Subject: a crawler for our drain survey sets

Hello,

We supply CCTV equipment to the firms that fit out drain survey vans. Reel, console and camera are our own. Now we need the machine that carries the camera: a tethered, wheeled pipe inspection crawler with a camera lift, 100 a year.

It must enter 400 mm pipes, and hold the camera on the axis of 500 to 700 mm pipes, looking straight along them at every height. With the lift down, without camera and tether plug, keep it within 700 mm long, 330 wide and 300 high. Two people carry it, so 26 kg at most without camera. It should pull 100 m of tether up a slope of 1 in 10 at 25 m/min, and turn on the spot in a chamber.

Our camera weighs 1.5 kg and has a 50 mm neck with a 16 mm keyway and six contacts. We want at least 1,000 lm around it, and a view astern for reversing. The tether is 6.5 mm thick, 120 m long, 60 g/m, with an aramid braid and eight conductors. Two of them, of 1.5 mm², bring 72 V from the console, which is fused at 10 A; count on 240 W continuously at the crawler's end.

It lives in sewage and grit: IP68, under 3 m of water. Allow for twice its weight on one wheel, and 500 N at the lifting point. A dead crawler is hauled home by the tether, with up to 1,000 N. The camera must not sink when power fails, and a knock must not break the lift.

This is professional equipment at the upper end: reliability comes before price, but price still counts. We understand you have sheet metal, welding, machining and electronics assembly, with outside suppliers for castings, extrusions, plastic and rubber mouldings, printing, heat treatment and plating.

Kind regards

**Design reasoning**

**What the pipe asks**

With the camera aboard I count on 25 kg, or 245 N. Up 1 in 10 that costs 25 N. Rolling through silt costs about another 25 N, at a tenth of the weight. The 100 m of tether weigh 59 N and cost about 41 N, at a friction of 0.6 plus the slope. The crawler must pull about 91 N.

Turning on the spot is harder, since it drags the wheels sideways and they slip as they drive. The most that a side can push is its grip: at a friction of 0.6 and half the weight, 0.6 × 123 = 74 N, which is 7.4 N m on a 200 mm wheel.

The tyres are 298 mm apart over all, and their shoulders fall 18 mm to lie on the pipe wall. In a 500 mm pipe they stand about 37 mm above the invert, in a 700 mm pipe about 25 mm. The camera's axis must therefore reach from 213 to 325 mm above the wheels' contact level.

**Two motors, four driven wheels**

Steered wheels would need joints and seals out in the grit. I steer by driving the two sides differently, and accept the scrub.

A motor for each wheel is tempting, but a drive train takes 228 mm from axle to motor tail. Two in line need 456 mm, and the wheelbase is 339.5 mm. So two 70 W gearmotors lie side by side and drive the rear axles, and a chain on each side drives the front one. If one wheel loses its grip, the other gets the torque.

Each motor gives 0.149 N m. Through 43:1 at 75%, and a 2:1 bevel pair at 95%, a side gets 9 N m, so both sides pull 180 N. At 4,500 rpm the 86:1 reduction gives 52 rpm, or 33 m/min. The turn's 7.4 N m lies within the rated 9, and short peaks reach 15.

If one front wheel took the whole peak, the 05B chain would pull 15 N m / 19.2 mm = 780 N, against a breaking load of about 4.4 kN. Its strands pass above and below the motors' flanks. An acetal rail carries the lower strand. The upper one runs over a fixed bronze shoe and under an adjustable one, which takes up the slack.

A dead gearbox would drag the wheels. An electromagnetic tooth clutch behind each motor opens when power goes, and the wheels roll free.

**Axles that keep water out**

Twice the weight on one wheel is about 500 N, 75 mm outside the outer bearing. That bends the axle with 37 N m at the bearing, or 112 MPa in 15 mm, and with 28.5 N m where the outer keyway starts, or about 139 MPa. The two bearings stand 45.5 mm apart, so the outer one carries 1.3 kN and the inner one 0.8 kN, within static ratings of about 2.2 and 1.4 kN.

Each axle leaves through two lip seals back to back with grease between them. They run on hardened 420 stainless, since grit would soon groove a soft shaft. The wheel's extension overlaps the seal carrier as a labyrinth.

**A lift that stays level**

A single arm would tip the camera as it rises. A mast with 112 mm of stroke and some 60 mm of guide would stand about 370 mm high on the deck at 198 mm. Ahead of the nose it would bring sliding seals into the grit. A parallelogram of 240 mm links folds flat and keeps the head level. Over 55 degrees it moves the camera's axis from 188 to 385 mm.

I estimate the head at 2.3 kg. With the camera it loads the level links with 3.8 × 9.81 × 0.24 = 8.9 N m, and the links add about 2. Two 90 N gas springs return 8.6 N m there. The gearmotor and worm give 0.021 × 100 × 0.7 × 30 × 0.4 = 17.6 N m, rated at 17, so the lift still works if the springs leak.

A spur drive would need a brake. The single-start worm's lead angle of 4.8 degrees holds the lift by friction. Its wheel is squeezed on a hub by disc springs and slips at 2 × 0.12 × 7.6 kN × 17.5 mm = 32 N m. That is above the drive's 25 N m peak, so only a knock slips it. Polyurethane buffers stop the links at both ends.

**Body and head**

Hull and lid are milled from 6061 and hard anodised. Castings would save metal, but at 100 a year they need patterns and sound, gas-tight walls, and every seat would still be milled. The bay's corners have a radius of 6.5 mm at 50 mm of depth, which a stout cutter reaches.

The hull holds nitrogen at 0.4 bar, above the 0.3 bar of 3 m of water. This lifts the lid with about 1,550 N, or 86 N on each of its 18 M4 screws.

Links, cheeks and brackets are 304 stainless. The flat ones are laser cut, the lower links milled. Tyres are natural rubber, moulded onto turned rims.

The camera sits between two light bars of three lamps each. To replace a window, the light bar comes off the head and then its bezel, which is screwed on from behind. A bought rear camera looks out over the tether.

**Power and leads**

At 240 W the tether loses 3.9 A × 2.8 Ω = 11 V. A bought 36–75 V converter takes the remaining 61 V and makes 24 V. Motors at 173 W, lamps 14, clutches 12, the two cameras up to 11 and the electronics 2 make 212 W, or about 236 W at 90% efficiency.

The tether's aramid is potted in a cone in the plug, so its conductors carry no pull. The lift's cable runs along the right upper link with a plug at each end, and the head comes off without opening the hull. Leads between hull and lid have loops and plugs, so the lid can be raised for service.

**Putting it together**

The drive block with its motors is built on the bench and lowered onto dowels. The axles go in from outside, through their gears, and then the chains are closed. The lift's slip hub is held in the open lid while its shaft is pushed through, and the worm then comes up into mesh. Lid and hull are plugged together and closed. The head goes on with the lift run past its upper end, where the gas springs are at their free length. Wheels and the tether plug come last.

**Check against the brief**

- 400 mm pipe: met. The crawler rides about 50 mm above the invert, and its top, 308 mm up, clears the roof, there at 388 mm.
- Camera on the axis of 500 to 700 mm pipes, looking along them: met, with 188 to 385 mm against 213 to 325.
- Size with the lift down: met, 607 × 298 × about 258 mm.
- Mass: 23.5 kg estimated against 26; to be confirmed on the scales.
- Slope and speed: met on drive force and speed. Grip in slime is to be tested; it needs a friction of 0.37.
- Turning on the spot: met on torque, with 9 N m against 7.4 at a friction of 0.6. How well it turns with the tether behind it is to be tested. At the 15 N m peak the clutch passes 7.9 N m, and its 8 N m leave hardly any margin. The current limit must come down, or the clutch grow.
- Camera neck, key and contacts: drawn at 50 mm, 16 mm and six. The fit isn't shown; neck length, tolerances and contact layout are still to be asked of the buyer. View astern: met.
- Light: about 1,400 lm estimated; to be tested.
- Supply: met for the climb: 91 of 180 N takes half the motors' 173 W, so about 140 W in all. Full drive torque isn't shown: 236 W, on an assumed 90%, has hardly anything to spare, and the lift takes it past 240 W for the few seconds that it runs. The controller must cap the total. Short peaks draw under 8 A, below the fuse.
- IP68 under 3 m: to be tested. The head has no nitrogen and relies on its O-rings and gaskets.
- Sewers that may hold gas: missed. The nitrogen in the hull is no explosion protection. Sewers can hold methane, so for any that isn't measured free of gas before and during the run, crawler, head, camera and the live tether must be built and certified together as explosion-protected; what that adds in mass and price has to be worked out. The model below doesn't have this protection yet, and can't be released for such sewers without it.
- Twice the weight on one wheel: met by calculation for a load straight up, with 139 MPa in the axle against some 345 for even annealed 420. A sideways scrub of 300 N on top of it adds 0.66 kN and takes the inner bearing to about 1.5 kN, past its 1.4, so a larger one is needed.
- Lifting at 500 N: met. The eye's foot is weakest at its screw hole, with 250 N × 12 mm / 18.75 mm³ = 160 MPa against 205 for 304.
- Hauling at 1,000 N: met at the socket's screws, with 250 N on each against 1.8 kN at yield for even A2-50; the potted cone is to be pull-tested.
- Camera held without power, and knocks: to be tested. The worm's friction margin is thin, and vibration could make it creep; the motor then needs a brake. A knock from ahead on level links can't slip the wheel, so the pivots must be worked out for it.
- Heat in the head: the lamps' driver board may reach about 100 °C in 50 °C air, an estimate still to be tested. Unless its parts are rated for that, it needs a gap pad to the back plate.
- Price: not costed.

design.py (build123d, millimetres) builds the pieces and their assembly, and ends with product, the parts list, where each made piece names the folder of its shop programs. Its other words: bodies: what moves as one, the first standing still; joins: how the copies of a body hold; joints: a tree, each at 0 in the pose drawn; stops: copies that meet at the end of a range; loops: pins that close a linkage; couples: gears, screws, belts and cables; rolls: how it runs on the floor; cables: drawn only; order: each copy with the way it comes from, and how far; show: about six seconds of the product at work; along: threaded on before the wire is fixed; in_place: wound, tied or threaded where it sits; yearly: how many are made in a year; spec: the ratings, loads, sizes and flows of such a product; drives: what moves each axis; tools: tool points with their payload. Part 1 of 4:

FILE: design.py
"""Tethered four-wheel sewer inspection crawler with a camera lift. The nose points to -y; the crawler's left is +x."""

import math
from functools import cache

from build123d import *


UP, DOWN, LEFT, RIGHT, AHEAD, ASTERN = (0, 0, 1), (0, 0, -1), (1, 0, 0), (-1, 0, 0), (0, -1, 0), (0, 1, 0)
SIDES = (1, -1)
BASE = (Align.CENTER, Align.CENTER, Align.MIN)
PITCH = {2: 0.4, 3: 0.5, 4: 0.7, 5: 0.8, 6: 1, 8: 1.25}
CLEAR = {2: 2.4, 3: 3.4, 4: 4.5, 5: 5.5, 8: 9}
SLIP, RUN, TIGHT = 0.04, 0.05, 0.04  # on the diameter: a spigot's play, a journal's play, a bush's interference
SEAT, RIB_SEAT = {608: 22.01, 6902: 28.01, 7901: 24.01}, 23.98  # outer rings slide into seats of H7; only those in the hull's ribs are pressed, N7
K5, G6 = 0.006, 0.01  # a shaft's oversize under a pressed inner ring, and its undersize under a sliding one
FLOAT = 0.1  # end play that takes up the tolerances between two bearings
DOWEL_PLAY = 0.6  # of two dowels, one enters a reamed hole and the other a slot that is so much longer than wide

# Wheels
WHEEL_R, WHEELBASE = 100, 339.5  # leaves a chain of 100 links 1 of slack for its shoe
AXLE_Z, REAR_Y, FRONT_Y = WHEEL_R, WHEELBASE / 2, -WHEELBASE / 2
TYRE_X, TYRE_W, TYRE_FLAT, TYRE_FALL = 118, 31, 11, 18
RIBS, RIB_H, RIB_TOP, RIB_FOOT = 30, 6.5, 7.5, 12.5
RIM_R, RIM_W, RIM_DRUM_R, RIM_DRUM, RIM_RECESS_R, RIM_RECESS = 70, 30, 67.5, 10, 42, 16
RIM_WEB, RIM_DISH_R, RIM_KEY_R = 10, 56, 77  # outer face, and the ridge that keys the rubber
EXTENSION_X, EXTENSION_D, GRUB_AT = 64, 48, 6.5
EXTENSION_L = TYRE_X + RIM_RECESS - EXTENSION_X
WHEEL_SPIGOT, WHEEL_PCD = 25, 38  # wheel face: spigot 25, four M5 on 38
KEY_TURN = 24

# Hull and lid
HALF, NOSE_Y, CORNER, SEAM_Z, FLANGE_Z, DECK_HALF = 56, -208, 10, 126, 138, 47
TAIL_Y, BELLY_Z, DECK_Z, LEDGE = 220, 65, 198, 9
RECESS_W, RECESS_DEEP, RECESS_Z, CHIN_Z = 52, 6, 92, 79
BAY_HALF, END_WALL, FLOOR_Z, BAY_R = 45, 12, 76, 6.5
RIB_HALF, RIB_REACH = 8, 16  # centre ribs for the inner bearings
ROOM_HALF, ROOM_WALL, CEILING_Z, ROOM_R = 37, 9, 186, 8.5  # inside of the lid
CORD_OUT, GROOVE_W, GROOVE_DEEP = 2.5, 2.7, 1.5  # groove for a 2 mm O-ring cord
SCREW_IN, SCREW_POCKET, SCREW_SINK, SCREW_PITCH = 4, 9, 4.5, 65
LID_SCREWS = [(s * (HALF - SCREW_IN), NOSE_Y + 19 + k * SCREW_PITCH) for s in SIDES for k in range(7)] + [(s * 35, y) for s in SIDES for y in (NOSE_Y + SCREW_IN, TAIL_Y - SCREW_IN)]
LID_DOWELS = [(HALF - SCREW_IN, -91), (SCREW_IN - HALF, 103)]

# Axle line; sizes along it count from the crawler's centre plane
AXLE_D, JOURNAL_D, COLLAR_D, AXLE_FROM, AXLE_TO = 15, 12, 18, 2, 100
TRACK_D, END_D, LEAD_IN = 14.97, 14, 2  # a bearing passes over the seals' track; their lips clear a shaft's end and climb a cone
HUB_X, SPROCKET_X, COLLAR_X, CHAIN_X = 24, 34, 43, 39
CLIP_GROOVE = 1.35  # for an E-clip DIN 6799 12
CLIP_X = HUB_X - FLOAT - CLIP_GROOVE
KEY_W, KEY_DEEP, KEY_L, KEYWAY_DEEP = 5, 3, 18, 2.3  # keys 5 x 5 to DIN 6885
KEYWAY_TO, END_KEYWAY_TO = AXLE_D / 2 + KEYWAY_DEEP, END_D / 2 + KEYWAY_DEEP
AXLE_KEYS = ((HUB_X + 9.5, AXLE_D), (EXTENSION_X + 13, END_D))
PORT_D, PORT_DEEP, SEAL_PCD = 33, 9, 40  # the seal carrier's seat in a wall
NECK_D, NECK_T, SNOUT_D, SNOUT_L = 48, 5, 30, 5
BEARING_X, TRACK_TO = HALF - PORT_DEEP, NECK_T + SNOUT_L - 1  # the seals end so far outside the wall
CHAIN_PITCH, SPROCKET_TEETH, ROLLER_D, TOOTH_W = 8, 15, 5, 2.8  # chain 05B to ISO 606
SPROCKET_R = CHAIN_PITCH / 2 / math.sin(math.pi / SPROCKET_TEETH)
SPROCKET_TIP, SPROCKET_HUB = 42, 26
GEAR_PINS = [(0, s * 10.3) for s in SIDES]  # they make one unit of bevel wheel and rear sprocket

# Drive line
MOTOR_X, MOTOR_D, MOTOR_L, MOTOR_PILOT, MOTOR_PCD = 18.5, 36, 120, 20, 28
BEVEL_MODULE, BEVEL_TEETH, PINION_TEETH, BEVEL_FACE, PINION_BACK, PIN_AT = 1.5, 30, 15, 8, 32, 3.5
BLOCK_HALF, BLOCK_H, BLOCK_WALL, BLOCK_SEAT, CLUTCH_L, CLUTCH_D, CLUTCH_PCD, PLATE_T = 32.5, 48, 35, 32, 32, 34, 28, 8
BLOCK_Y = REAR_Y - PINION_BACK - 1  # the block's rear face
CLUTCH_Y = BLOCK_Y - BLOCK_WALL
PLATE_Y = CLUTCH_Y - CLUTCH_L
MOTOR_Y = PLATE_Y - PLATE_T
SHAFT_D, SHAFT_FLAT, SHAFT_IN = 8, 3, 14
PINION_SEAT, PINION_SEAT_L = 10, 8  # the shaft is thicker under its rear bearing, and under the pinion's hub and pin
PLATE_SCREWS = [(s * (BLOCK_HALF - 4), t * 20.5) for s in SIDES for t in SIDES]
PLATE_DOWELS = [(10, 20.5), (-10, -20.5)]
BLOCK_SCREWS, BLOCK_DOWELS, CLUTCH_LEAD = (-5.5, -15.5), [(s * 26, -10.5) for s in SIDES], -BLOCK_WALL - 7
LEAD_SLOT = 6  # a clutch's lead slides along it as the field goes in
CREST_Y, GUIDE_TILT, SHOE_Y = -40, 21, -113  # the upper strand runs level past the motors to the crest of a fixed shoe, and dips under an adjustable one
SHOE_L, SHOE_BODY, SHOE_H, SHOE_R, SHOE_PITCH, SHOE_CROWN, SHOE_RELIEF = 84, 24, 11, 100, 14, 7, 1.6  # so flat a curve turns each link 4.5 degrees: a roller bears a thirteenth of the chain's pull
SHOE_SLOT, SHOE_SLOT_Z = 7, 119  # the shoe's travel takes up that slack, and 2.5 more
GUIDE_WAY = Vector(0, math.cos(math.radians(GUIDE_TILT)), math.sin(math.radians(GUIDE_TILT)))  # the fixed shoe leans, so that its screws lie ahead of the motor
GUIDE_Y, GUIDE_Z = CREST_Y - (SHOE_R - SHOE_CROWN) * GUIDE_WAY.Z, AXLE_Z + SPROCKET_R - ROLLER_D / 2 - SHOE_R + (SHOE_R - SHOE_CROWN) * GUIDE_WAY.Y
RIDGE_W, RIDGE_H = 2.6, 2.1  # shoes and rails bear on the rollers, and guide the chain between its plates
RAIL_L, RAIL_W, RAIL_T, RAIL_RAMP = 290, 11.8, 3, 1.5
TROUGH_L, TROUGH_W = RAIL_L + 1, RAIL_W + 0.2  # acetal grows more than the hull when it is warm
RAIL_SCREW_X, RAIL_SCREW_PITCH, RAIL_WASHER = 29, 90, (4.3, 12, 1)  # two screws stand beside each trough; their washers, ISO 7093 M4, reach over the rail's edge
BRACKET_X, BRACKET_T, BRACKET_W, BRACKET_H, BRACKET_FOOT, FOOT_SCREW_X, FOOT_Y, FOOT_PITCH = 33, 2, 42, 52, 21, 22.5, -121, 28
SHOE_T = CHAIN_X + RIDGE_W / 2 - BRACKET_X
LINK_PLATE, CHAIN_PIN, STRAND = 7.1, 2.3, 42  # a plate's height, a pin, and the links in a strand
FRONT_LAG = math.degrees(((STRAND + 0.5) * CHAIN_PITCH - WHEELBASE) / SPROCKET_R)

# Lift
LINK_L, LINK_GAP, LINK_X, LINK_T, LIFT_ANGLE = 240, 40, 58, 10, 28
LIFT_Y, LIFT_Z, LIFT_TOP = -30, 168, 55  # the lower rear pivot and the steepest angle
UPPER_END, UPPER_W, LOWER_W, HEAD_T, HEAD_L = 20, 16, 18, 19, 13
LOWER_HUB, SQUARE, CLIP_AT = 26, 11, 80
PIVOT_D, BUSH_D, BUSH_L, BUSH_FLANGE, CAP_D, CAP_T, END_PLAY = 8, 10, 9, 1, 17, 4, 0.15
CHEEK_X, CHEEK_T, CHEEK_SPAN, CHEEK_FOOT, CHEEK_R = 46, 12, 130, 6, 11
HEEL_L, HEEL_W, HEEL_TIP, STOP_ARM = 63, 15, 8, 55  # each link has a heel: the lower meets the buffer between them when the lift is stowed, the upper when it is up
STOP = (LIFT_Y + STOP_ARM, LIFT_Z + LINK_GAP / 2)
BUFFER_D, BUFFER_BORE, BUFFER_L = LINK_GAP - HEEL_W, 10.5, 12  # a polyurethane spring to ISO 10069
POST_D, POST_SPIGOT, POST_THREAD, BUFFER_X = 17, 10, 13, LINK_X + (LINK_T - BUFFER_L) / 2
STRUT_MID, STRUT_EYE, STRUT_D, STRUT_TUBE, STRUT_ROD = 52.5, 5, 10, 130, 145  # gas springs; the foot's eye is as wide as the tube
STRUT_FREE, STRUT_STROKE, STRUT_PIN = 258, 80, 6  # their own ends lie 5.5 and 19 beyond the lift's travel
STRUT_FOOT, FOOT_PILOT, FOOT_THREAD, HEAD_SPIGOT = (-68, 152), 1.5, 8.5, 7
PAD_W, PADS = 10, [(STRUT_FOOT[0], STRUT_FOOT[1] - 5, 3), (STOP[0], STOP[1] - 8, 8)]  # they thicken the lid's walls behind these threads: place, lower end and thickness
WORM_MODULE, WORM_TEETH, WORM_D, WORM_L, WORM_NECK, WHEEL_FACE, WHEEL_BORE = 1.5, 30, 18, 30, 14, 12, 30
WORM_LEAD = math.pi * WORM_MODULE
WORM_HELIX = math.degrees(math.atan(WORM_MODULE / WORM_D))
WORM_DROP = (WORM_MODULE * WORM_TEETH + WORM_D) / 2
FRAME_HALF, FRAME_IN, FRAME_OUT, FRAME_SILL, FRAME_BELOW, CHANNEL_HALF = 27, 27, 39, 27, 16, 12
FRAME_SCREWS = [(s * 22, t * (FRAME_IN + FRAME_OUT) / 2) for s in SIDES for t in SIDES]
FRAME_DOWELS = [(-12, t * (FRAME_IN + FRAME_OUT) / 2) for t in SIDES]
WORM_FRONT, LIFT_PLATE_T, LIFT_PILOT, LIFT_PCD, LIFT_MOTOR_L, LIFT_SHAFT = -37, 6, 17, 26, 88, 6
WORM_NOSE, DOG_D, DOG_L, DOG_AT = (11, 5), 2.5, 10, 5.3  # a cross pin in the motor's shaft drives a slot in the worm's nose, and passes no thrust
SHIM_T, WORM_PLAY = 0.3, 0.05  # the shim is chosen to leave the worm's angular-contact bearings this play
LIFT_PLATE_SCREWS = [(s * 14.5, t * 13) for s in SIDES for t in SIDES]
SWITCH_X, COLLAR_R, SENSOR_T, SENSOR_SCREWS = 13, 17, 8, [(t * 10, -34) for t in SIDES]
SENSOR_RING = (24, 32, 7)  # its magnet ring: bore, outside and width
HUB_FROM, HUB_TO, HUB_THREAD, HUB_THREAD_TO = -26, FRAME_HALF + SENSOR_RING[2], 20, -13  # the slip hub, M20 x 1
DISC_D, DISC_BORE, DISC_T, DISC_CONE, NUT_T = 40, 20.4, 2.25, 0.5, 10  # disc springs DIN 2093 A 40, whose cone is 0.9 when free
PRESSURE_T, RING_PINS = 4, [(0, s * 12.5) for s in SIDES]
TRIP = 16  # an end switch sees its magnet so many degrees before it faces it, and so trips as a heel meets its buffer
MAGNETS = (-TRIP, LIFT_TOP + TRIP - 180)
CROSS_BEARING_X = DECK_HALF - PORT_DEEP

# Camera carrier; its sizes count from the middle of the socket's mouth
CARRIER_HALF, CARRIER_L, CARRIER_TOP, CARRIER_BOTTOM, PIVOT_Y = 36, 62, 29, -41, 47
SOCKET, SOCKET_CONE = [(53, 12), (50, 42), (47, 52)], 5  # mouth, pilot 50 H8 and seat: diameter and depth; a cone leads from mouth to pilot
THROAT_D, INDEX_W, INDEX_Z, SLIT_W = 44, 16, -13, 2.6
SOCKET_GROOVE = (51.5, 31, 3)  # a ring groove in the pilot: diameter, depth from the mouth and width
LOCK_Y, STRUT_HEAD = 27, (56, 3)
LAMP_PITCH, LAMP_R, LAMP_ROUND, WINDOW_D, WINDOW_EDGE, BEZEL_T, BEZEL_ROUND, LAMP_PROUD = 28, 18.5, 3, 23, 0.5, 11, 2, 9
RIM_HOLE, RIM_HOLE_AT, RIM_HOLE_TURN = 2.5, 5, 250  # takes a pin that draws the bezel off
LAMP_L = CARRIER_L + LAMP_PROUD
LAMP_GAP = 0.2  # the light bars stand on their dowels, clear of the carrier
LAMP_Z = (CARRIER_TOP + LAMP_GAP + LAMP_R, CARRIER_BOTTOM - LAMP_GAP - LAMP_R)
LAMPS = (-LAMP_PITCH, 0, LAMP_PITCH)
GASKET_T, GASKET_SINK, GASKET_ROOM = 1.5, 1.2, 32  # the bezel's gasket lies in a recess
RING_CORD, RING_GROOVE, RING_DEEP = 1.5, 2, 1.15  # O-rings behind the carrier and their grooves
GLASS_D, GLASS_T, GLASS_PLAY, LIP_T, LED_D, LED_SINK, LED_R, LENS_H, PCB_T = 25, 4, 0.2, 2, 23, 5, 6.2, 8, 1.6
GLAND_D, GLAND_TO, GLAND_W = GLASS_D + 2 * RING_DEEP, 7.7, 2.2  # a window's O-ring seals on the glass's ground edge, so no thickness enters its squeeze
RING_L = BEZEL_T - LIP_T - GLASS_PLAY - GLASS_T
BEZEL_SCREWS = [(s * LAMP_PITCH / 2, t * 12.5) for s in SIDES for t in SIDES]
BEZEL_COUNTERBORE = 6.5  # for M3 to DIN 974-1
BEZEL_GRIP, WELL_SPAN, WELL_H, WELL_FROM = 18, 54, 10.5, 25
LED_SCREWS = [(8.5 * math.cos(math.radians(a)), 8.5 * math.sin(math.radians(a))) for a in (60, -60)]
LAMP_SCREWS = [(s * LAMP_PITCH, t * 11.5) for s in SIDES for t in SIDES]
LAMP_DOWEL = 12
LAMP_DOWELS = [(0, level + t * LAMP_DOWEL) for level in LAMP_Z for t in SIDES]
BACK_Z, BACK_X = sum(LAMP_Z) / 2, 30
BACK_DOWELS = [(s * BACK_X, BACK_Z) for s in SIDES]
CARRIER_SCREWS, COVER_SCREWS = ([(s * BACK_X, BACK_Z + t * reach) for s in SIDES for t in SIDES] for reach in (18, 30))
CONTACTS_D, CONTACTS_SCREWS, UNIT_FLANGE = 16, [(s * 12, 4) for s in SIDES], 3.5  # off centre, so that the flange fits one way only
BACK_SCREWS = CARRIER_SCREWS + [(x, z + level) for level in LAMP_Z for x, z in LAMP_SCREWS]
BACK_T, COVER_FLANGE, COVER_T, COVER_HALF, COVER_ROOM = 8, 5, 28, 23, 20
HEAD_SOCKET, TEST_PORT = (0, 34), (0, -2)  # for the lift's cable, and for the head's leak test
JUNCTION_BOARD, JUNCTION_Z, JUNCTION_HOLES, SPACER_L = (35, 42), -31, [(s * 13.5, y) for s in SIDES for y in (10, -17)], 4
BACK_Y, COVER_Y = CARRIER_L, CARRIER_L + BACK_T

# Deck fittings, tail and boards
EYE_Y, EYE_SPAN, EYE_W, EYE_T, EYE_L, EYE_HEEL, EYE_SLOPE = -52, 96, 18, 3, 112, 36, 50  # its crown stands over the centre of mass with the camera
DECK_SOCKET, REAR_CAMERA, VALVE = (-18, 26), (-10, 162), (22, 162)
UNIT_D, UNIT_SIZE, UNIT_SCREWS = 20, (38, 26), [(s * 15, 4) for s in SIDES]  # spigot and flange of the rear camera and of the lift cable's sockets
UNIT_NOSE, LIFT_SOCKET_L, LIFT_PLUG = 12, 10, (24.5, 26)  # M12 x 1 to IEC 61076-2-101; an angled plug's cable leaves so high and so far out
TAIL_BORE, TAIL_PCD, TAIL_FLANGE, TAIL_THREAD, TAIL_L, PLUG_NOSE, PLUG_D, PLUG_END, INSERT_D, MATE_AT = 22, 37, 46, 28, 28, 20, 22, 70, 14, 7
TAIL_SPIGOT, TAIL_WIRES, TAIL_MOUTH, TAIL_STEP, PLUG_GROOVE, LUG_W = 10, 10, 22.5, 16, 12, 3
PLUG_KEY_W, PLUG_KEY_DEEP, PLUG_KEY_L, PLUG_KEY_AT, TAIL_THREAD_L, NUT_THREAD_L, CONTACT_L = 4, 2.5, 8, 22, 10, 7, 6  # the key enters 10 before the seat, the thread 7, the contacts 5
GUARD_NUT_L, GUARD_SEAT, TETHER_D = 20, 14, 6.5
SEAL_D, SEAL_L, SEAL_SQUEEZE, WEB_T, WEB_HOLE, NUT_GAP = 11, 9, 1, 2, 7, 1.5  # the tether's seal is shut in between a cone and a ring; its nut can go on by the gap
GUARD_D, GUARD_WIRE, GUARD_PITCH, GUARD_RUN, GUARD_BEND, GUARD_TURN, GUARD_OUT, SLEEVE_L = 11.2, 1.8, 4.5, 39, 400, 35, 90, 95
GUARD_Y = TAIL_Y + PLUG_END + NUT_GAP + GUARD_NUT_L - GUARD_SEAT
CONVERTER_Y, CONVERTER_SCREWS = -145, [(s * 24.15, t * 25.4) for s in SIDES for t in SIDES]  # half-brick hole pattern
STANDOFF, EARTH = 8, (-21, 201)
DRIVE_BOARD, DRIVE_Y, DRIVE_HOLES = (56, 92), -107, [(s * 24, t * 42) for s in SIDES for t in SIDES]
SINK, SINK_Y, SINK_H, GAP_PAD_T = (54, 17), DRIVE_Y + 18.5, 6, 2.5  # a pedestal in the hull's floor takes the wheel bridges' heat through a gap pad
CONTROL_BOARD, CONTROL_Y, CONTROL_HOLES = (66, 140), 110, [(s * 29, y) for s in SIDES for y in (-66, 0, 66)]
SHIELD, SHIELD_Y, SHIELD_T, SHIELD_NOTCH, SHIELD_HOLES = (70, 142), -10, 2, (28, 14), [(s * 27, y) for s in SIDES for y in (-6.5, -30)]  # they count from the drive block's rear face
TRAY, TRAY_T, TRAY_SIDE, TRAY_APRON, TRAY_SCREWS = (67, 41), 1, 9.5, (58, 24), [(s * 4, -34) for s in SIDES]  # the front shield; they count from the front rib's rear edge
INLINE_PLUG, INLINE_AT = (10, 30, 12), (-6, 165)
SADDLE_Y, SADDLE_Z, SADDLE_OUT = (24, -88), 142, 5
PLUG_SIZES = {"Supply plug": (8.4, 12.5, 23), "Power plug": (6.8, 7.6, 17.5), "Motor plug": (12.8, 7.6, 17.5), "Carrier plug": (15.8, 7.6, 17.5), "Link plug": (28, 9, 14), "Clutch plug": (6, 4.5, 8), "Sensor plug": (8, 4.5, 8), "Signal plug": (10, 4.5, 8),
              "Head plug": (14, 4.5, 8), "Feed plug": (18, 4.5, 8)}
DRIVE_PLUGS = {"J1": ("Supply plug", -14, -37), "J2": ("Motor plug", 13, 30), "J3": ("Motor plug", -13, 30), "J4": ("Power plug", 14, -38), "J5": ("Link plug", 8, -19)}
SUPPLY_PINS = [(0, -2.85), (0, 2.85), (-3.48, 5.62)]  # two pins and a peg, as a Mega-Fit header has them
CONTROL_PLUGS = {"J1": ("Power plug", -24, -30), "J2": ("Link plug", -14, -46), "J3": ("Signal plug", -8, 60), "J4": ("Carrier plug", 18, -48), "J5": ("Clutch plug", -MOTOR_X, -1), "J6": ("Clutch plug", MOTOR_X, -1),
                 "J7": ("Sensor plug", -18, -61), "J8": ("Sensor plug", 8, -61), "J9": ("Sensor plug", -5, -61), "J10": ("Sensor plug", 10, 60)}
JUNCTION_PLUGS = {"J1": ("Feed plug", 0, 10.5), "J2": ("Head plug", 8, 17.5), "J3": ("Head plug", 0, -17.5), "J4": ("Head plug", -8, 17.5)}


def sin(degrees):
    return math.sin(math.radians(degrees))


def cos(degrees):
    return math.cos(math.radians(degrees))


def circle_of(pcd, start=0, count=4):
    """Points on a bolt circle."""
    return [(pcd / 2 * cos(start + 360 * k / count), pcd / 2 * sin(start + 360 * k / count)) for k in range(count)]


def at(point, z=UP, x=None):
    """A place whose z axis points along z."""
    return Location(Plane(point, x or (ASTERN if abs(z[0]) > 0.9 else LEFT), z))


def half(*corners):
    """Half the section of a round piece, from corners (r, z) or (r, z, chamfer)."""
    spots, points = [Vector(c[0], 0, c[1]) for c in corners], []
    for k, (corner, spot) in enumerate(zip(corners, spots)):
        beside = (spots[k - 1], spots[(k + 1) % len(spots)])
        points += [spot + (other - spot).normalized() * corner[2] for other in beside] if len(corner) > 2 else [spot]
    return Face(Wire.make_polygon(points))


def drill_depth(d, depth, pitch=None):
    """How deep the tap drill goes under a blind thread."""
    return round(depth + 1.5 * (pitch or PITCH[d]) + 0.1, 1)


def tapped(d, depth, pitch=None):
    """A blind tapped hole at each of the current locations."""
    Hole(d / 2, depth)
    Hole(round(d - (pitch or PITCH[d]), 1) / 2, drill_depth(d, depth, pitch))


def dowel_slot(d, spots, out):
    """The second dowel's slot points at the first one's hole, so their distance needn't be exact; out is the face's normal."""
    hole, middle = map(Vector, spots)
    with BuildSketch(Plane(middle, middle - hole, out)) as slot:
        SlotCenterToCenter(DOWEL_PLAY, d)
    return slot.sketch


def dowel_holes(d, spots, out, depth):
    """The hole and the slot by which a piece goes onto two dowels."""
    with Locations(at(spots[0], out)):
        Hole(d / 2, depth)
    extrude(dowel_slot(d, spots, out), depth, -Vector(out), mode=Mode.SUBTRACT)


def keyway(length, reach=KEYWAY_TO):
    """The keyway of a hub on an axle or the cross shaft, toward +x."""
    Box(reach, KEY_W, length, align=(Align.MIN, Align.CENTER, Align.MIN), mode=Mode.SUBTRACT)


def key_seat(z, length, floor, width=KEY_W):
    """The outline of a key's seat in a shaft, at its floor."""
    with BuildSketch(Plane((floor, 0, z), UP, LEFT)) as seat:
        SlotOverall(length, width)
    return seat.sketch


def shaft_end(wall):
    """Corners of a shaft that leaves by a seal carrier: bearing seat, seals' track and lead-in."""
    seat, track, start = (AXLE_D + K5) / 2, TRACK_D / 2, wall - PORT_DEEP
    return [(seat, start), (seat, start + 7), (track, start + 7), (track, wall + TRACK_TO), (END_D / 2, wall + TRACK_TO + LEAD_IN)]


def hull_outline(z):
    with BuildSketch(Plane.XY.offset(z)) as outline:
        with Locations((0, (NOSE_Y + TAIL_Y) / 2)):
            Rectangle(2 * HALF, TAIL_Y - NOSE_Y)
        chamfer(outline.vertices(), CORNER)
    return outline.sketch


def bay_outline(z, grown=0):
    with BuildSketch(Plane.XY.offset(z)) as outline:
        with Locations((0, (NOSE_Y + TAIL_Y) / 2)):
            RectangleRounded(2 * (BAY_HALF + grown), TAIL_Y - NOSE_Y - 2 * (END_WALL - grown), BAY_R + grown)
    return outline.sketch


def nose_recess():
    with BuildSketch(Plane.XY.offset(RECESS_Z)) as outline:
        with Locations((0, NOSE_Y)):
            RectangleRounded(RECESS_W, 2 * RECESS_DEEP, 4.5)
    return outline.sketch


def pedestal_outline():
    with BuildSketch(Plane.XY.offset(FLOOR_Z)) as outline:
        with Locations((0, SINK_Y)):
            RectangleRounded(*SINK, 2)
    return outline.sketch


def rail_trough(side):
    with BuildSketch(Plane.XY.offset(FLOOR_Z)) as outline:
        with Locations((side * CHAIN_X, 0)):
            SlotOverall(TROUGH_L, TROUGH_W, rotation=90)
    return outline.sketch


def port(x, y, z, side, wall):
    """The seat of a seal carrier in a side wall, with its four screws."""
    with Locations(at((side * x, y, z), (side, 0, 0), UP)):
        CounterSinkHole(PORT_D / 2, PORT_D / 2 + 0.5, wall, 90)
        with Locations(*circle_of(SEAL_PCD)):
            tapped(3, 7)


BLOCK_BOLTS = [(0, BLOCK_Y + y) for y in BLOCK_SCREWS] + [(0, MOTOR_Y + PLATE_T / 2)]
BLOCK_PINS = [(x, BLOCK_Y + y) for x, y in BLOCK_DOWELS]
FOOT_SCREWS = [(s * FOOT_SCREW_X, FOOT_Y + t * FOOT_PITCH / 2) for s in SIDES for t in SIDES]
RAIL_SCREWS = [(s * RAIL_SCREW_X, t * RAIL_SCREW_PITCH / 2) for s in SIDES for t in SIDES]
DRIVE_POSTS = [(x, DRIVE_Y + y) for x, y in DRIVE_HOLES]
CONTROL_POSTS = [(x, CONTROL_Y + y) for x, y in CONTROL_HOLES]
CHEEK_SCREWS = [(s * (CHEEK_X - CHEEK_T / 2), LIFT_Y + t * CHEEK_SPAN / 2) for s in SIDES for t in SIDES]
EYE_SCREWS = [(0, EYE_Y + t * EYE_SPAN / 2) for t in SIDES]
TRAY_Y, TRAY_Z = FRONT_Y + RIB_REACH, AXLE_Z + RIB_REACH
DECK_SOCKET_SCREWS = [(DECK_SOCKET[0] + v, DECK_SOCKET[1] - u) for u, v in UNIT_SCREWS]
JUNCTION_POSTS = [(x, JUNCTION_Z + y) for x, y in JUNCTION_HOLES]
UNIT_THREAD = 5.3  # under the flange of a camera or a socket
CHIN_RUN = (CHIN_Z - BELLY_Z) / math.tan(math.radians(30))


def make_hull():
    with BuildPart() as hull:
        extrude(hull_outline(BELLY_Z), SEAM_Z - BELLY_Z)
        with BuildSketch(Plane.YZ):  # the chin rides over silt
            Polygon((NOSE_Y, CHIN_Z), (NOSE_Y, BELLY_Z), (NOSE_Y + CHIN_RUN, BELLY_Z), align=None)
        extrude(amount=HALF, both=True, mode=Mode.SUBTRACT)
        extrude(nose_recess(), SEAM_Z - RECESS_Z, mode=Mode.SUBTRACT)
        extrude(bay_outline(AXLE_Z + RIB_REACH), SEAM_Z - AXLE_Z - RIB_REACH, mode=Mode.SUBTRACT)
        with BuildSketch(Plane.XY.offset(FLOOR_Z)) as floor:
            add(bay_outline(0))
            with Locations((0, REAR_Y)):
                Rectangle(2 * RIB_HALF, 2 * RIB_REACH, mode=Mode.SUBTRACT)
            with Locations((0, FRONT_Y + RIB_REACH)):
                Rectangle(2 * RIB_HALF, 4 * RIB_REACH, align=(Align.CENTER, Align.MAX), mode=Mode.SUBTRACT)
            fillet([v for v in floor.vertices().group_by(Axis.Y)[0] if abs(v.X) < 2 * RIB_HALF], BAY_R)
        extrude(amount=SEAM_Z - FLOOR_Z, mode=Mode.SUBTRACT)
        extrude(pedestal_outline(), SINK_H)
        groove = bay_outline(SEAM_Z, CORD_OUT + GROOVE_W / 2) - bay_outline(SEAM_Z, CORD_OUT - GROOVE_W / 2)
        extrude(groove, GROOVE_DEEP, DOWN, mode=Mode.SUBTRACT)
        for side in SIDES:
            extrude(rail_trough(side), RAIL_T, DOWN, mode=Mode.SUBTRACT)
            for y in (REAR_Y, FRONT_Y):
                port(HALF, y, AXLE_Z, side, HALF - RIB_HALF)
                with Locations(at((side * RIB_HALF, y, AXLE_Z), (side, 0, 0))):
                    CounterSinkHole(RIB_SEAT / 2, RIB_SEAT / 2 + 0.4, RIB_HALF - AXLE_FROM, 90)
                    Hole(10, RIB_HALF)
        with Locations(*[(x, y, SEAM_Z) for x, y in LID_SCREWS]):
            tapped(4, 10)
        with Locations(*[(x, y, SEAM_Z) for x, y in LID_DOWELS], *[(x, y, FLOOR_Z) for x, y in BLOCK_PINS]):
            Hole(2, 6)
        with Locations(*[(x, y, FLOOR_Z) for x, y in BLOCK_BOLTS + RAIL_SCREWS + FOOT_SCREWS + [EARTH]]):
            tapped(4, 7.5)
        with Locations(*[(x, y, FLOOR_Z) for x, y in DRIVE_POSTS], *[(x, TRAY_Y + y, TRAY_Z) for x, y in TRAY_SCREWS]):
            tapped(3, 7)
        with Locations(at((0, TAIL_Y, AXLE_Z), ASTERN)):
            CounterSinkHole(TAIL_BORE / 2, TAIL_BORE / 2 + 0.6, END_WALL, 90)
            with Locations(*circle_of(TAIL_PCD, 45)):
                tapped(4, 8)
    return hull.part


DECK_REAR, WHEEL_WELL = TAIL_Y - LEDGE, (54, 40, 8)


def make_lid():
    with BuildPart() as lid:
        extrude(hull_outline(SEAM_Z), FLANGE_Z - SEAM_Z)
        with BuildSketch(Plane.XY.offset(FLANGE_Z)):
            with Locations((0, (NOSE_Y + TAIL_Y) / 2)):
                RectangleRounded(2 * DECK_HALF, TAIL_Y - NOSE_Y - 2 * LEDGE, 3)
        extrude(amount=DECK_Z - FLANGE_Z)
        chamfer(lid.edges().group_by(Axis.Z)[-1], 1.5)
        extrude(nose_recess(), FLANGE_Z - RECESS_Z, mode=Mode.SUBTRACT)
        with BuildSketch(Plane.XY.offset(SEAM_Z)):
            with Locations((0, (NOSE_Y + TAIL_Y) / 2)):
                RectangleRounded(2 * ROOM_HALF, TAIL_Y - NOSE_Y - 2 * (LEDGE + ROOM_WALL), ROOM_R)
        extrude(amount=CEILING_Z - SEAM_Z, mode=Mode.SUBTRACT)
        for y, low, high in PADS:
            with BuildSketch(Plane.XY.offset(low)):
                with Locations(*[(s * ROOM_HALF, y) for s in SIDES]):
                    Rectangle(2 * high, PAD_W + 2 * ROOM_R)
                with Locations(*[(s * (ROOM_HALF - ROOM_R), y + t * (PAD_W / 2 + ROOM_R)) for s in SIDES for t in SIDES]):
                    Circle(ROOM_R, mode=Mode.SUBTRACT)
            extrude(amount=CEILING_Z - low)
        with BuildSketch(Plane.XY.offset(CEILING_Z)):  # room for the worm wheel and its slip hub
            with Locations((0, LIFT_Y)):
                RectangleRounded(*WHEEL_WELL[:2], ROOM_R)
        extrude(amount=WHEEL_WELL[2], mode=Mode.SUBTRACT)
        with Locations(*[(x, y, FLANGE_Z) for x, y in LID_SCREWS]):
            Hole(SCREW_POCKET / 2, SCREW_SINK)
            Hole(CLEAR[4] / 2, FLANGE_Z - SEAM_Z)
        for side in SIDES:
            port(DECK_HALF, LIFT_Y, LIFT_Z, side, DECK_HALF - ROOM_HALF)
            with Locations(at((side * DECK_HALF, *STRUT_FOOT), (side, 0, 0))):
                tapped(4, FOOT_THREAD)
                CounterSinkHole(STRUT_PIN / 2, STRUT_PIN / 2 + 0.3, FOOT_PILOT, 90)
            with Locations(at((side * DECK_HALF, *STOP), (side, 0, 0))):
                tapped(6, POST_THREAD)
                CounterSinkHole(POST_SPIGOT / 2, POST_SPIGOT / 2 + 0.3, 2.2, 90)
        dowel_holes(4, [(x, y, SEAM_Z) for x, y in LID_DOWELS], DOWN, 6)
        with Locations(*[at((x, LIFT_Y + y, CEILING_Z), DOWN) for x, y in FRAME_DOWELS]):
            Hole(2, 6)
        with Locations(*[at((x, LIFT_Y + y, CEILING_Z), DOWN) for x, y in FRAME_SCREWS]):
            tapped(4, 8.2)
        with Locations(*[at((x, y, CEILING_Z), DOWN) for x, y in CONTROL_POSTS], *[at((x, CONVERTER_Y + y, CEILING_Z), DOWN) for x, y in CONVERTER_SCREWS]):
            tapped(3, 8)
        with Locations(*[(x, y, DECK_Z) for x, y in CHEEK_SCREWS + EYE_SCREWS]):
            tapped(5, 8)
        with Locations((*DECK_SOCKET, DECK_Z)):
            CounterSinkHole(UNIT_D / 2, UNIT_D / 2 + 0.6, DECK_Z - CEILING_Z, 90)
        with Locations(*[(x, y, DECK_Z) for x, y in DECK_SOCKET_SCREWS]):
            tapped(3, UNIT_THREAD)
        with Locations(at((REAR_CAMERA[0], DECK_REAR, REAR_CAMERA[1]), ASTERN)):
            CounterSinkHole(UNIT_D / 2, UNIT_D / 2 + 0.6, ROOM_WALL, 90)
            with Locations(*UNIT_SCREWS):
                tapped(3, UNIT_THREAD)
        with Locations(at((VALVE[0], DECK_REAR, VALVE[1]), ASTERN)):
            Hole(4, ROOM_WALL)  # M8 x 1
    return lid.part


AXLE_THREAD = 11.5


def make_axle():
    r, journal, collar = AXLE_D / 2, (JOURNAL_D - G6) / 2, COLLAR_D / 2
    with BuildPart() as axle:
        revolve(half((0, AXLE_FROM), (journal, AXLE_FROM, 0.5), (journal, RIB_HALF + FLOAT), (r, RIB_HALF + FLOAT, 0.4), (r, CLIP_X), (6, CLIP_X), (6, CLIP_X + CLIP_GROOVE), (r, CLIP_X + CLIP_GROOVE), (r, COLLAR_X),
                     (collar, COLLAR_X), (collar, BEARING_X), *shaft_end(HALF), (END_D / 2, AXLE_TO, 1), (0, AXLE_TO)), Axis.Z)
        for z, d in AXLE_KEYS:
            extrude(key_seat(z, KEY_L, d / 2 - KEY_DEEP), KEY_W, mode=Mode.SUBTRACT)
        with Locations((0, 0, AXLE_TO)):
            tapped(8, AXLE_THREAD)
    return axle.part


def make_seal_carrier():
    """Holds two lip seals back to back, with grease between them, and slides over a 6902 bearing; z = 0 lies on the wall."""
    r, ring, seat, end = (PORT_D - SLIP) / 2, PORT_D / 2 - 1.15, SEAT[6902] / 2, NECK_T + SNOUT_L
    with BuildPart() as carrier:
        revolve(half((seat, -PORT_DEEP, 0.3), (r, -PORT_DEEP, 0.5), (r, -4), (ring, -4), (ring, -2), (r, -2), (r, 0), (NECK_D / 2, 0), (NECK_D / 2, NECK_T, 0.3), (SNOUT_D / 2, NECK_T),
                     (SNOUT_D / 2, end, 0.5), (8.5, end), (8.5, TRACK_TO), (12, TRACK_TO), (12, 7 - PORT_DEEP, 0.4), (seat, 7 - PORT_DEEP)), Axis.Z)
        with Locations(*[(x, y, NECK_T) for x, y in circle_of(SEAL_PCD)]):
            CounterBoreHole(CLEAR[3] / 2, 3, 3.2, NECK_T)
    return carrier.part


PILOT_L, CHIP_GROOVE, CHIP_D, BOLT_WEB = AXLE_TO - EXTENSION_X, (25, 29), 20, 9


def make_extension():
    r, spigot, bore = EXTENSION_D / 2, (WHEEL_SPIGOT - SLIP) / 2, END_D / 2 + 0.01
    with BuildPart() as extension:
        revolve(half((16, 0), (r, 0, 0.5), (r, EXTENSION_L, 0.5), (spigot, EXTENSION_L), (spigot, EXTENSION_L + 6, 0.5), (8.5, EXTENSION_L + 6, 0.5), (8.5, PILOT_L + BOLT_WEB), (4.5, PILOT_L + BOLT_WEB), (4.5, PILOT_L),
                     (bore, PILOT_L), (bore, CHIP_GROOVE[1]), (CHIP_D / 2, CHIP_GROOVE[1]), (CHIP_D / 2, CHIP_GROOVE[0]), (bore, CHIP_GROOVE[0]), (bore, 3, 0.5), (16, 3)), Axis.Z)
        keyway(CHIP_GROOVE[0], END_KEYWAY_TO)
        with Locations(at((r, 0, GRUB_AT), LEFT)):
            Hole(2, r - END_D / 2)  # M4, onto the key
        with Locations(*[(x, y, EXTENSION_L) for x, y in circle_of(WHEEL_PCD, 45)]):
            tapped(5, 12)
    return extension.part


def rim_section():
    floor = RIM_RECESS + RIM_WEB
    return half((RIM_DRUM_R, 0, 0.5), (RIM_R, 0), (RIM_R, 7), (RIM_KEY_R, 7, 1), (RIM_KEY_R, 15, 1), (RIM_R, 15), (RIM_R, RIM_W), (RIM_DISH_R + 4, RIM_W), (RIM_DISH_R, floor),
                (WHEEL_SPIGOT / 2, floor, 0.5), (WHEEL_SPIGOT / 2, RIM_RECESS, 0.5), (RIM_RECESS_R, RIM_RECESS), (RIM_RECESS_R, RIM_DRUM, 0.5), (RIM_DRUM_R, RIM_DRUM))


@cache
def make_rim():
    with BuildPart() as rim:
        revolve(rim_section(), Axis.Z)
        with PolarLocations(WHEEL_PCD / 2, 4, 45):
            Hole(CLEAR[5] / 2)
    return rim.part


TYRE_CREST = 4  # where the ribs reach their full height


@cache
def make_tyre():
    """Its shoulder falls toward the outside, to lie on the wall of a pipe."""
    root = WHEEL_R - RIB_H
    with BuildPart() as rib:
        for z, top in ((1.5, root - 0.5), (TYRE_CREST, WHEEL_R), (TYRE_FLAT, WHEEL_R), (TYRE_FLAT + 4, WHEEL_R - 1.5), (TYRE_FLAT + 9, WHEEL_R - 5.5), (TYRE_W, WHEEL_R - TYRE_FALL)):
            with BuildSketch(Plane.XY.offset(z)):
                Polygon((top - RIB_H - 2, -RIB_FOOT / 2), (top, -RIB_TOP / 2), (top, RIB_TOP / 2), (top - RIB_H - 2, RIB_FOOT / 2), align=None)
        loft(ruled=True)
    with BuildPart() as tyre:
        revolve(half((RIM_R, 0), (root, 0, 1), (root, TYRE_FLAT + 2), (root - 5, TYRE_FLAT + 9), (root - TYRE_FALL + 1, TYRE_W), (RIM_R + 1, TYRE_W), (RIM_R, RIM_W)), Axis.Z)
        with PolarLocations(0, RIBS, 180):
            add(rib.part)
        revolve(rim_section(), Axis.Z, mode=Mode.SUBTRACT)
    return tyre.part


def sprocket(hub_from, first_gap):
    """A 05B sprocket with its hub from hub_from to the axle's collar; z = 0 is the middle of the teeth."""
    hub, tip, low, high = SPROCKET_HUB / 2, SPROCKET_TIP / 2, hub_from - CHAIN_X, COLLAR_X - CHAIN_X
    seat = ROLLER_D / 2 + 0.1
    with BuildPart() as wheel:
        revolve(half((AXLE_D / 2 + 0.01, low, 0.4), (hub, low, 0.4), (hub, -TOOTH_W / 2), (tip, -TOOTH_W / 2, 0.6), (tip, TOOTH_W / 2, 0.6), (hub, TOOTH_W / 2), (hub, high, 0.4), (AXLE_D / 2 + 0.01, high, 0.4)), Axis.Z)
        with BuildSketch():
            with PolarLocations(SPROCKET_R, SPROCKET_TEETH, first_gap):
                Circle(seat)
                Polygon(*[(run * cos(30) - seat * sin(30), s * (seat * cos(30) + run * sin(30))) for s, run in ((-1, 0), (-1, 4.2), (1, 4.2), (1, 0))], align=None)
        extrude(amount=TOOTH_W, both=True, mode=Mode.SUBTRACT)
        with Locations((0, 0, low)):
            keyway(high - low)
    return wheel.part


def make_rear_sprocket():
    with BuildPart() as wheel:
        add(sprocket(SPROCKET_X, 0))
        with Locations(*GEAR_PINS):
            Hole(1.5)
    return wheel.part


def make_front_sprocket():
    return sprocket(HUB_X, 180 / SPROCKET_TEETH)


def make_drive_block():
    """Carries both pinion shafts, clutches and the motor plate; the origin lies in its rear face at the axles' height."""
    length = BLOCK_WALL + CLUTCH_L
    with BuildPart() as block:
        Box(2 * BLOCK_HALF, length, BLOCK_H, align=(Align.CENTER, Align.MAX, Align.CENTER))
        with BuildSketch(Plane.XZ.offset(BLOCK_WALL)):
            with Locations(*[(s * (MOTOR_X + 10), 0) for s in SIDES]):
                SlotCenterToCenter(20, CLUTCH_D + 1)
        extrude(amount=CLUTCH_L, mode=Mode.SUBTRACT)
        with Locations(*[at((s * MOTOR_X, 0, 0), ASTERN, UP) for s in SIDES]):
            CounterSinkHole(SEAT[608] / 2, SEAT[608] / 2 + 0.3, BLOCK_SEAT + FLOAT, 90)  # takes a 608 and a 6900, far apart against the pinion's overhang; the clutch screws' washers shut them in
            Hole(9, BLOCK_WALL)
            with PolarLocations(CLUTCH_PCD / 2, 2):
                Hole(CLEAR[3] / 2, BLOCK_WALL)
        with Locations(*[at((x, -length, z), AHEAD) for x, z in PLATE_SCREWS]):
            tapped(3, 9)
        with Locations(*[at((x, -length, z), AHEAD) for x, z in PLATE_DOWELS]):
            Hole(1.5, 6)
        with Locations(*[(0, y, 0) for y in BLOCK_SCREWS]):
            Hole(CLEAR[4] / 2)
        dowel_holes(4, [(x, y, -BLOCK_H / 2) for x, y in BLOCK_DOWELS], DOWN, 6)
        with BuildSketch():  # open toward the motor plate, for the clutches' leads
            with Locations(*[(s * MOTOR_X, -length) for s in SIDES]):
                SlotCenterToCenter(2 * (length + CLUTCH_LEAD), LEAD_SLOT, rotation=90)
        extrude(amount=BLOCK_H / 2, mode=Mode.SUBTRACT)
        with Locations(*[(x, y, BLOCK_H / 2) for x, y in SHIELD_HOLES]):
            tapped(3, 7)
    return block.part


def make_motor_plate():
    """z = 0 is the face toward the motors, and y points down."""
    with BuildPart() as plate:
        Box(2 * BLOCK_HALF, BLOCK_H, PLATE_T, align=BASE)
        with Locations(*[at((s * MOTOR_X, 0, 0), DOWN) for s in SIDES]):
            CounterSinkHole((MOTOR_PILOT + SLIP) / 2, (MOTOR_PILOT + SLIP) / 2 + 0.4, PLATE_T, 90)
        with Locations(*[(s * MOTOR_X, 0, PLATE_T) for s in SIDES]):
            with Locations(*circle_of(MOTOR_PCD, 45)):
                CounterBoreHole(CLEAR[3] / 2, 3, 3.5)
        with Locations(*PLATE_SCREWS):
            Hole(CLEAR[3] / 2)
        dowel_holes(3, [(x, -z, PLATE_T) for x, z in PLATE_DOWELS], UP, PLATE_T)
        with Locations(at((0, 0, PLATE_T / 2), AHEAD)):
            Hole(CLEAR[4] / 2)
    return plate.part


SHAFT_FROM, SHAFT_TO, SHAFT_COLLAR = -BLOCK_WALL - SHAFT_IN, 16, (7 - BLOCK_SEAT, -6)


def make_pinion_shaft():
    """z = 0 lies in the drive block's rear face."""
    r, seat, hub, hub_seat, (front, rear) = SHAFT_D / 2, (SHAFT_D + K5) / 2, PINION_SEAT / 2, (PINION_SEAT + K5) / 2, SHAFT_COLLAR
    with BuildPart() as shaft:
        revolve(half((0, SHAFT_FROM), (r, SHAFT_FROM, 0.5), (r, -BLOCK_SEAT), (seat, -BLOCK_SEAT), (seat, front), (6, front), (6, rear), (hub_seat, rear), (hub_seat, 0),
                     (hub, 0), (hub, PINION_SEAT_L + 0.7, 0.5), (r, PINION_SEAT_L + 0.7), (r, SHAFT_TO, 0.5), (0, SHAFT_TO)), Axis.Z)
        with Locations((SHAFT_FLAT, 0, SHAFT_FROM)):
            Box(r, SHAFT_D, SHAFT_IN, align=(Align.MIN, Align.CENTER, Align.MIN), mode=Mode.SUBTRACT)
        with Locations(at((0, 0, 1 + PIN_AT), LEFT)):
            Hole(1.5)
    return shaft.part


WING_Z = 2 * BRACKET_T + 1
GUIDE_SCREWS = [Vector(0, GUIDE_Y, GUIDE_Z) + GUIDE_WAY * t * SHOE_PITCH / 2 for t in SIDES]


def make_tensioner_bracket():
    """Carries the left chain's shoes, and walls that chain off from the drive board. The origin lies on the floor under the outer face of the upright."""
    with BuildPart() as bracket:
        with BuildSketch(Plane.XZ.offset(DRIVE_Y - FOOT_Y)) as section:
            Polygon((0, 0), (0, BRACKET_H), (-BRACKET_T, BRACKET_H), (-BRACKET_T, BRACKET_T), (-BRACKET_FOOT, BRACKET_T), (-BRACKET_FOOT, 0), align=None)
            fillet(section.vertices().sort_by_distance((0, 0))[0], 2 * BRACKET_T)
            fillet(section.vertices().sort_by_distance((-BRACKET_T, BRACKET_T))[0], BRACKET_T)
        extrude(amount=BRACKET_W / 2, both=True)
        with Locations((0, 0, WING_Z)):
            Box(BRACKET_T, DRIVE_BOARD[1], BRACKET_H - WING_Z, align=(Align.MAX, Align.CENTER, Align.MIN))
        with Locations(*[(FOOT_SCREW_X - BRACKET_X, FOOT_Y - DRIVE_Y + t * FOOT_PITCH / 2) for t in SIDES]):
            Hole(CLEAR[4] / 2)
        with BuildSketch(Plane.YZ):
            with Locations(*[(SHOE_Y - DRIVE_Y + t * SHOE_PITCH / 2, SHOE_SLOT_Z - FLOOR_Z) for t in SIDES]):
                SlotCenterToCenter(SHOE_SLOT, CLEAR[4], rotation=90)
            with Locations(*[(screw.Y - DRIVE_Y, screw.Z - FLOOR_Z) for screw in GUIDE_SCREWS]):
                Circle(CLEAR[4] / 2)
        extrude(amount=-BRACKET_T, mode=Mode.SUBTRACT)
    return bracket.part


def make_right_tensioner_bracket():
    with BuildPart() as bracket:
        mirror(make_tensioner_bracket(), Plane.XZ)
    return bracket.part


def make_chain_shoe():
    """The upper strand's rollers run over its long blade, several at a time. The origin lies between its screws, on the bracket; y points away from the chain."""
    with BuildPart() as shoe:
        for z, length, r in ((0, SHOE_BODY, SHOE_R - SHOE_RELIEF), (SHOE_T - RIDGE_W, SHOE_L, SHOE_R)):
            with BuildSketch(Plane.XY.offset(z)):
                with Locations((0, SHOE_H - SHOE_CROWN)):
                    Rectangle(length, SHOE_H + 1, align=(Align.CENTER, Align.MAX))
                with Locations((0, SHOE_R - SHOE_CROWN)):
                    Circle(r, mode=Mode.INTERSECT)
            extrude(amount=SHOE_T - z)
        with GridLocations(SHOE_PITCH, 0, 2, 1):
            Hole(2)  # M4
    return shoe.part


RAIL_H = RAIL_T + RIDGE_H
RAIL_SECTION = [(s * y, z) for s in SIDES for y, z in ((RAIL_W / 2, 0), (RAIL_W / 2, RAIL_T), (RIDGE_W / 2, RAIL_T), (RIDGE_W / 2, RAIL_H))[::s]]


def make_chain_rail():
    """Carries the lower strand by its rollers; the ridge's ends are ramps. Two washers keep it in its trough, and let it grow."""
    with BuildPart() as rail:
        with BuildSketch():
            SlotOverall(RAIL_L, RAIL_W)
        extrude(amount=RAIL_H)
        chamfer(rail.edges().group_by(Axis.Z)[-1], RAIL_RAMP)
        with BuildSketch(Plane.YZ):
            Polygon(*RAIL_SECTION, align=None)
        extrude(amount=RAIL_L / 2, both=True, mode=Mode.INTERSECT)
    return rail.part


def make_gear_shield():
    """Roofs the bevel gears; the spare length of the leads to the lid lies on it. The origin lies over the drive block's rear face."""
    with BuildPart() as shield:
        with BuildSketch():
            with Locations((0, SHIELD_Y)):
                RectangleRounded(*SHIELD, 6)
            with Locations((0, SHIELD_Y + SHIELD[1] / 2)):  # the tether's leads come up here
                RectangleRounded(SHIELD_NOTCH[0], 2 * SHIELD_NOTCH[1], 4, mode=Mode.SUBTRACT)
        extrude(amount=SHIELD_T)
        with Locations(*SHIELD_HOLES):
            Hole(CLEAR[3] / 2)
        with Locations(*[(s * MOTOR_X, CLUTCH_LEAD + 1) for s in SIDES]):
            Hole(4.5)  # passes a clutch's plug
    return shield.part

def make_front_shield():
    """A tray over the front axles, between the chains; the loops of the supply and of the lift motor's lead lie in it. The origin lies on the front rib's rear edge."""
    (width, length), (apron_w, apron_h) = TRAY, TRAY_APRON
    with BuildPart() as tray:
        with BuildSketch(Plane.XZ):
            with BuildLine():
                FilletPolyline(*[(s * (width - TRAY_T) / 2, z) for s in SIDES for z in (TRAY_SIDE, TRAY_T / 2)[::s]], radius=1.5 * TRAY_T)
            trace(line_width=TRAY_T)
        extrude(amount=length)
        with BuildSketch(Plane.YZ):
            with BuildLine():
                FilletPolyline((-TRAY_T, TRAY_T / 2), (2 * TRAY_T, TRAY_T / 2), (2 * TRAY_T, -apron_h), radius=1.5 * TRAY_T)
            trace(line_width=TRAY_T)
        extrude(amount=apron_w / 2, both=True)
        with Locations(*TRAY_SCREWS):
            Hole(CLEAR[3] / 2)
    return tray.part


CHANNEL_FLOOR, FRAME_GRIP = -WORM_DROP - 11.5, 33


def worm_channel():
    with BuildSketch(Plane.XY.offset(CHANNEL_FLOOR)) as outline:
        RectangleRounded(2 * CHANNEL_HALF, 2 * FRAME_IN, 8.5)
    return outline.sketch


def make_worm_frame():
    """Hangs from the lid's ceiling; the origin lies on the cross shaft's axis."""
    top, bottom = CEILING_Z - LIFT_Z, -WORM_DROP - FRAME_BELOW
    with BuildPart() as frame:
        with Locations((0, 0, bottom)):
            Box(2 * FRAME_HALF, 2 * FRAME_OUT, top - bottom, align=BASE)
        with Locations((0, 0, -FRAME_SILL)):
            Box(2 * FRAME_HALF, 2 * FRAME_IN, top + FRAME_SILL, align=BASE, mode=Mode.SUBTRACT)
        extrude(worm_channel(), -FRAME_SILL - CHANNEL_FLOOR, mode=Mode.SUBTRACT)
        with Locations(at((0, -FRAME_OUT, -WORM_DROP), AHEAD)):
            CounterSinkHole(SEAT[7901] / 2, SEAT[7901] / 2 + 0.4, FRAME_OUT + FRAME_IN + 6, 90)  # both bearings, in line
            Hole(10)
            with Locations(*LIFT_PLATE_SCREWS):
                tapped(3, 7)
        with Locations(*[at((x, y, bottom), DOWN) for x, y in FRAME_SCREWS]):
            CounterBoreHole(CLEAR[4] / 2, 3.75, top - bottom - FRAME_GRIP)
        dowel_holes(4, [(x, y, top) for x, y in FRAME_DOWELS], UP, 6)
        with Locations(at((SWITCH_X, 0, 0), AHEAD)):
            Hole(2.5)  # M5, for the end switches
        with Locations(*[at((FRAME_HALF, y, z), LEFT) for y, z in SENSOR_SCREWS]):
            tapped(3, 7)
    return frame.part


LIFT_PLATE, SPIGOT_L, SPIGOT_BORE = (38, 2 * FRAME_BELOW), FRAME_OUT + WORM_FRONT - SHIM_T - WORM_PLAY, 20.5


def make_lift_motor_plate():
    with BuildPart() as plate:
        with BuildSketch():
            RectangleRounded(*LIFT_PLATE, 2)
        extrude(amount=LIFT_PLATE_T)
        with BuildSketch(Plane.XY.offset(LIFT_PLATE_T)):  # centres the motor, and takes the worm's forward thrust from the bearing's outer ring, through the shim
            Circle((SEAT[7901] - SLIP) / 2)
            Circle(SPIGOT_BORE / 2, mode=Mode.SUBTRACT)
        extrude(amount=SPIGOT_L)
        with Locations(at((0, 0, 0), DOWN)):
            CounterSinkHole((LIFT_PILOT + SLIP) / 2, (LIFT_PILOT + SLIP) / 2 + 0.4, LIFT_PLATE_T, 90)
        with Locations(*[(x, y, LIFT_PLATE_T) for x, y in circle_of(LIFT_PCD, 45)]):
            CounterBoreHole(CLEAR[3] / 2, 3, 3.2)
        with Locations(*LIFT_PLATE_SCREWS):
            Hole(CLEAR[3] / 2)
    return plate.part


WORM_TIP, WORM_ROOT, WORM_BACKLASH, WORM_BORE = WORM_D / 2 + WORM_MODULE, WORM_D / 2 - 1.25 * WORM_MODULE, 0.2, 19
DOG_SLOT = (DOG_D + RUN, 4.5)
WORM_GROOVE = WORM_LEAD / 6  # where a groove crosses the side toward the wheel


def worm_gap(r):
    """Width of the worm's groove at a radius."""
    return WORM_LEAD / 2 + WORM_BACKLASH + 2 * (r - WORM_D / 2) * math.tan(math.radians(20))


def make_worm():
    """One start, right-handed; z = 0 lies under the wheel."""
    journal, neck, rear, nose, end = (JOURNAL_D + K5) / 2, WORM_NECK / 2, FRAME_IN + 6, WORM_NOSE[0] / 2, WORM_FRONT - WORM_NOSE[1]
    with BuildPart() as turn:
        with BuildSketch(Plane.XZ):
            Polygon(*[(r, s * worm_gap(r) / 2) for r, s in ((WORM_ROOT, -1), (WORM_TIP + 0.3, -1), (WORM_TIP + 0.3, 1), (WORM_ROOT, 1))], align=None)
        sweep(path=Edge.make_helix(WORM_LEAD, WORM_LEAD, WORM_D / 2), is_frenet=True)
    with BuildPart() as worm:
        revolve(half((0, end), (nose, end, 0.3), (nose, WORM_FRONT), (journal, WORM_FRONT + 0.5), (journal, WORM_FRONT + 6), (neck, WORM_FRONT + 6), (neck, -WORM_L / 2), (WORM_TIP, -WORM_L / 2, 2), (WORM_TIP, WORM_L / 2, 2),
                     (neck, WORM_L / 2), (neck, FRAME_IN), (journal, FRAME_IN), (journal, rear, 0.5), (0, rear)), Axis.Z)
        for k in range(-5, 4):
            with Locations((0, 0, WORM_GROOVE + k * WORM_LEAD)):
                add(turn.part, mode=Mode.SUBTRACT)
        with Locations(at((0, 0, end), DOWN)):
            CounterSinkHole(LIFT_SHAFT / 2 + 0.1, LIFT_SHAFT / 2 + 0.5, WORM_BORE, 90)  # the gearmotor's shaft floats in it
        with Locations((0, 0, end)):
            Box(WORM_NECK, DOG_SLOT[0], DOG_SLOT[1], align=BASE, mode=Mode.SUBTRACT)
    return worm.part


CROSS_END, CROSS_KEY = LINK_X + LINK_T - 0.2, (20.5, 25)


def make_cross_shaft():
    """It goes in from the left, up to its collar."""
    r, collar = AXLE_D / 2, COLLAR_D / 2
    left = [*shaft_end(DECK_HALF), (END_D / 2, CROSS_END, 0.5), (0, CROSS_END)]
    right = [(q, -z, *edge) for q, z, *edge in left[::-1]]
    with BuildPart() as shaft:
        revolve(half(*right, (r, -CROSS_BEARING_X), (r, HUB_TO), (collar, HUB_TO), (collar, CROSS_BEARING_X), *left), Axis.Z)
        extrude(key_seat(*CROSS_KEY, r - KEY_DEEP), KEY_W, mode=Mode.SUBTRACT)
        for way in (UP, DOWN):
            with BuildSketch(Plane(Vector(way) * LINK_X, LEFT, way)):
                Circle(collar)
                Rectangle(SQUARE - 0.03, SQUARE - 0.03, mode=Mode.SUBTRACT)
            extrude(amount=LINK_T, mode=Mode.SUBTRACT)
            with Locations(at(Vector(way) * CROSS_END, way)):
                tapped(5, 10)
    return shaft.part


MAGNET_R, HUB_FACE, HUB_SHOULDER, HUB_RELIEF, HUB_DISC = COLLAR_R - 3.5, WHEEL_FACE / 2, 0.5 - WHEEL_FACE / 2, -12, SWITCH_X + 5
HUB_GROOVE, HUB_GROOVE_D, RING_PIN_DEEP = (HUB_FACE - 4, HUB_FACE), 21, 4


def make_slip_hub():
    """The worm wheel is squeezed against its flange, and slips when the camera is knocked. It carries all the magnets, so a slip loses no position."""
    bore, eased, stub, seat, flange, ring_seat = AXLE_D / 2 + 0.01, AXLE_D / 2 + 0.15, HUB_THREAD / 2, (WHEEL_BORE - SLIP) / 2, DISC_D / 2, (SENSOR_RING[0] - SLIP) / 2
    with BuildPart() as hub:
        revolve(half((eased, HUB_FROM), (stub, HUB_FROM, 0.7), (stub, HUB_SHOULDER), (seat, HUB_SHOULDER, 0.3), (seat, HUB_FACE), (flange, HUB_FACE, 0.3), (flange, HUB_FACE + 3, 0.3), (COLLAR_R, HUB_FACE + 3),
                     (COLLAR_R, HUB_DISC, 0.4), (14, HUB_DISC), (14, FRAME_HALF), (ring_seat, FRAME_HALF), (ring_seat, HUB_TO, 0.4), (bore, HUB_TO, 0.8),
                     (bore, HUB_GROOVE[1]), (HUB_GROOVE_D / 2, HUB_GROOVE[1]), (HUB_GROOVE_D / 2, HUB_GROOVE[0]), (bore, HUB_GROOVE[0]), (bore, HUB_RELIEF), (eased, HUB_RELIEF)), Axis.Z)
        with Locations((0, 0, HUB_FACE)):
            keyway(HUB_TO - HUB_FACE)
        with Locations(*[at((x, y, HUB_SHOULDER), DOWN) for x, y in RING_PINS]):
            Hole(1.5, RING_PIN_DEEP)
        for a in MAGNETS:
            with Locations(at((COLLAR_R * cos(a), COLLAR_R * sin(a), SWITCH_X), (cos(a), sin(a), 0), UP)):
                Hole(3.05, COLLAR_R - MAGNET_R)
    return hub.part


def make_pressure_ring():
    """Slides on the slip hub's two pins, so that a slip can't turn the nut."""
    with BuildPart() as plate:
        add(ring(HUB_THREAD + 0.1, DISC_D + 1, PRESSURE_T, 0.3))
        with Locations(*RING_PINS):
            Hole(1.55)
    return plate.part


def ring(bore, outside, length, edge=0.2):
    with BuildPart() as piece:
        revolve(half((bore / 2, 0, edge), (outside / 2, 0, edge), (outside / 2, length, edge), (bore / 2, length, edge)), Axis.Z)
    return piece.part


def make_shaft_spacer():
    return ring(AXLE_D + 0.1, COLLAR_D + 0.6, CROSS_BEARING_X + HUB_FROM - 2 * FLOAT)
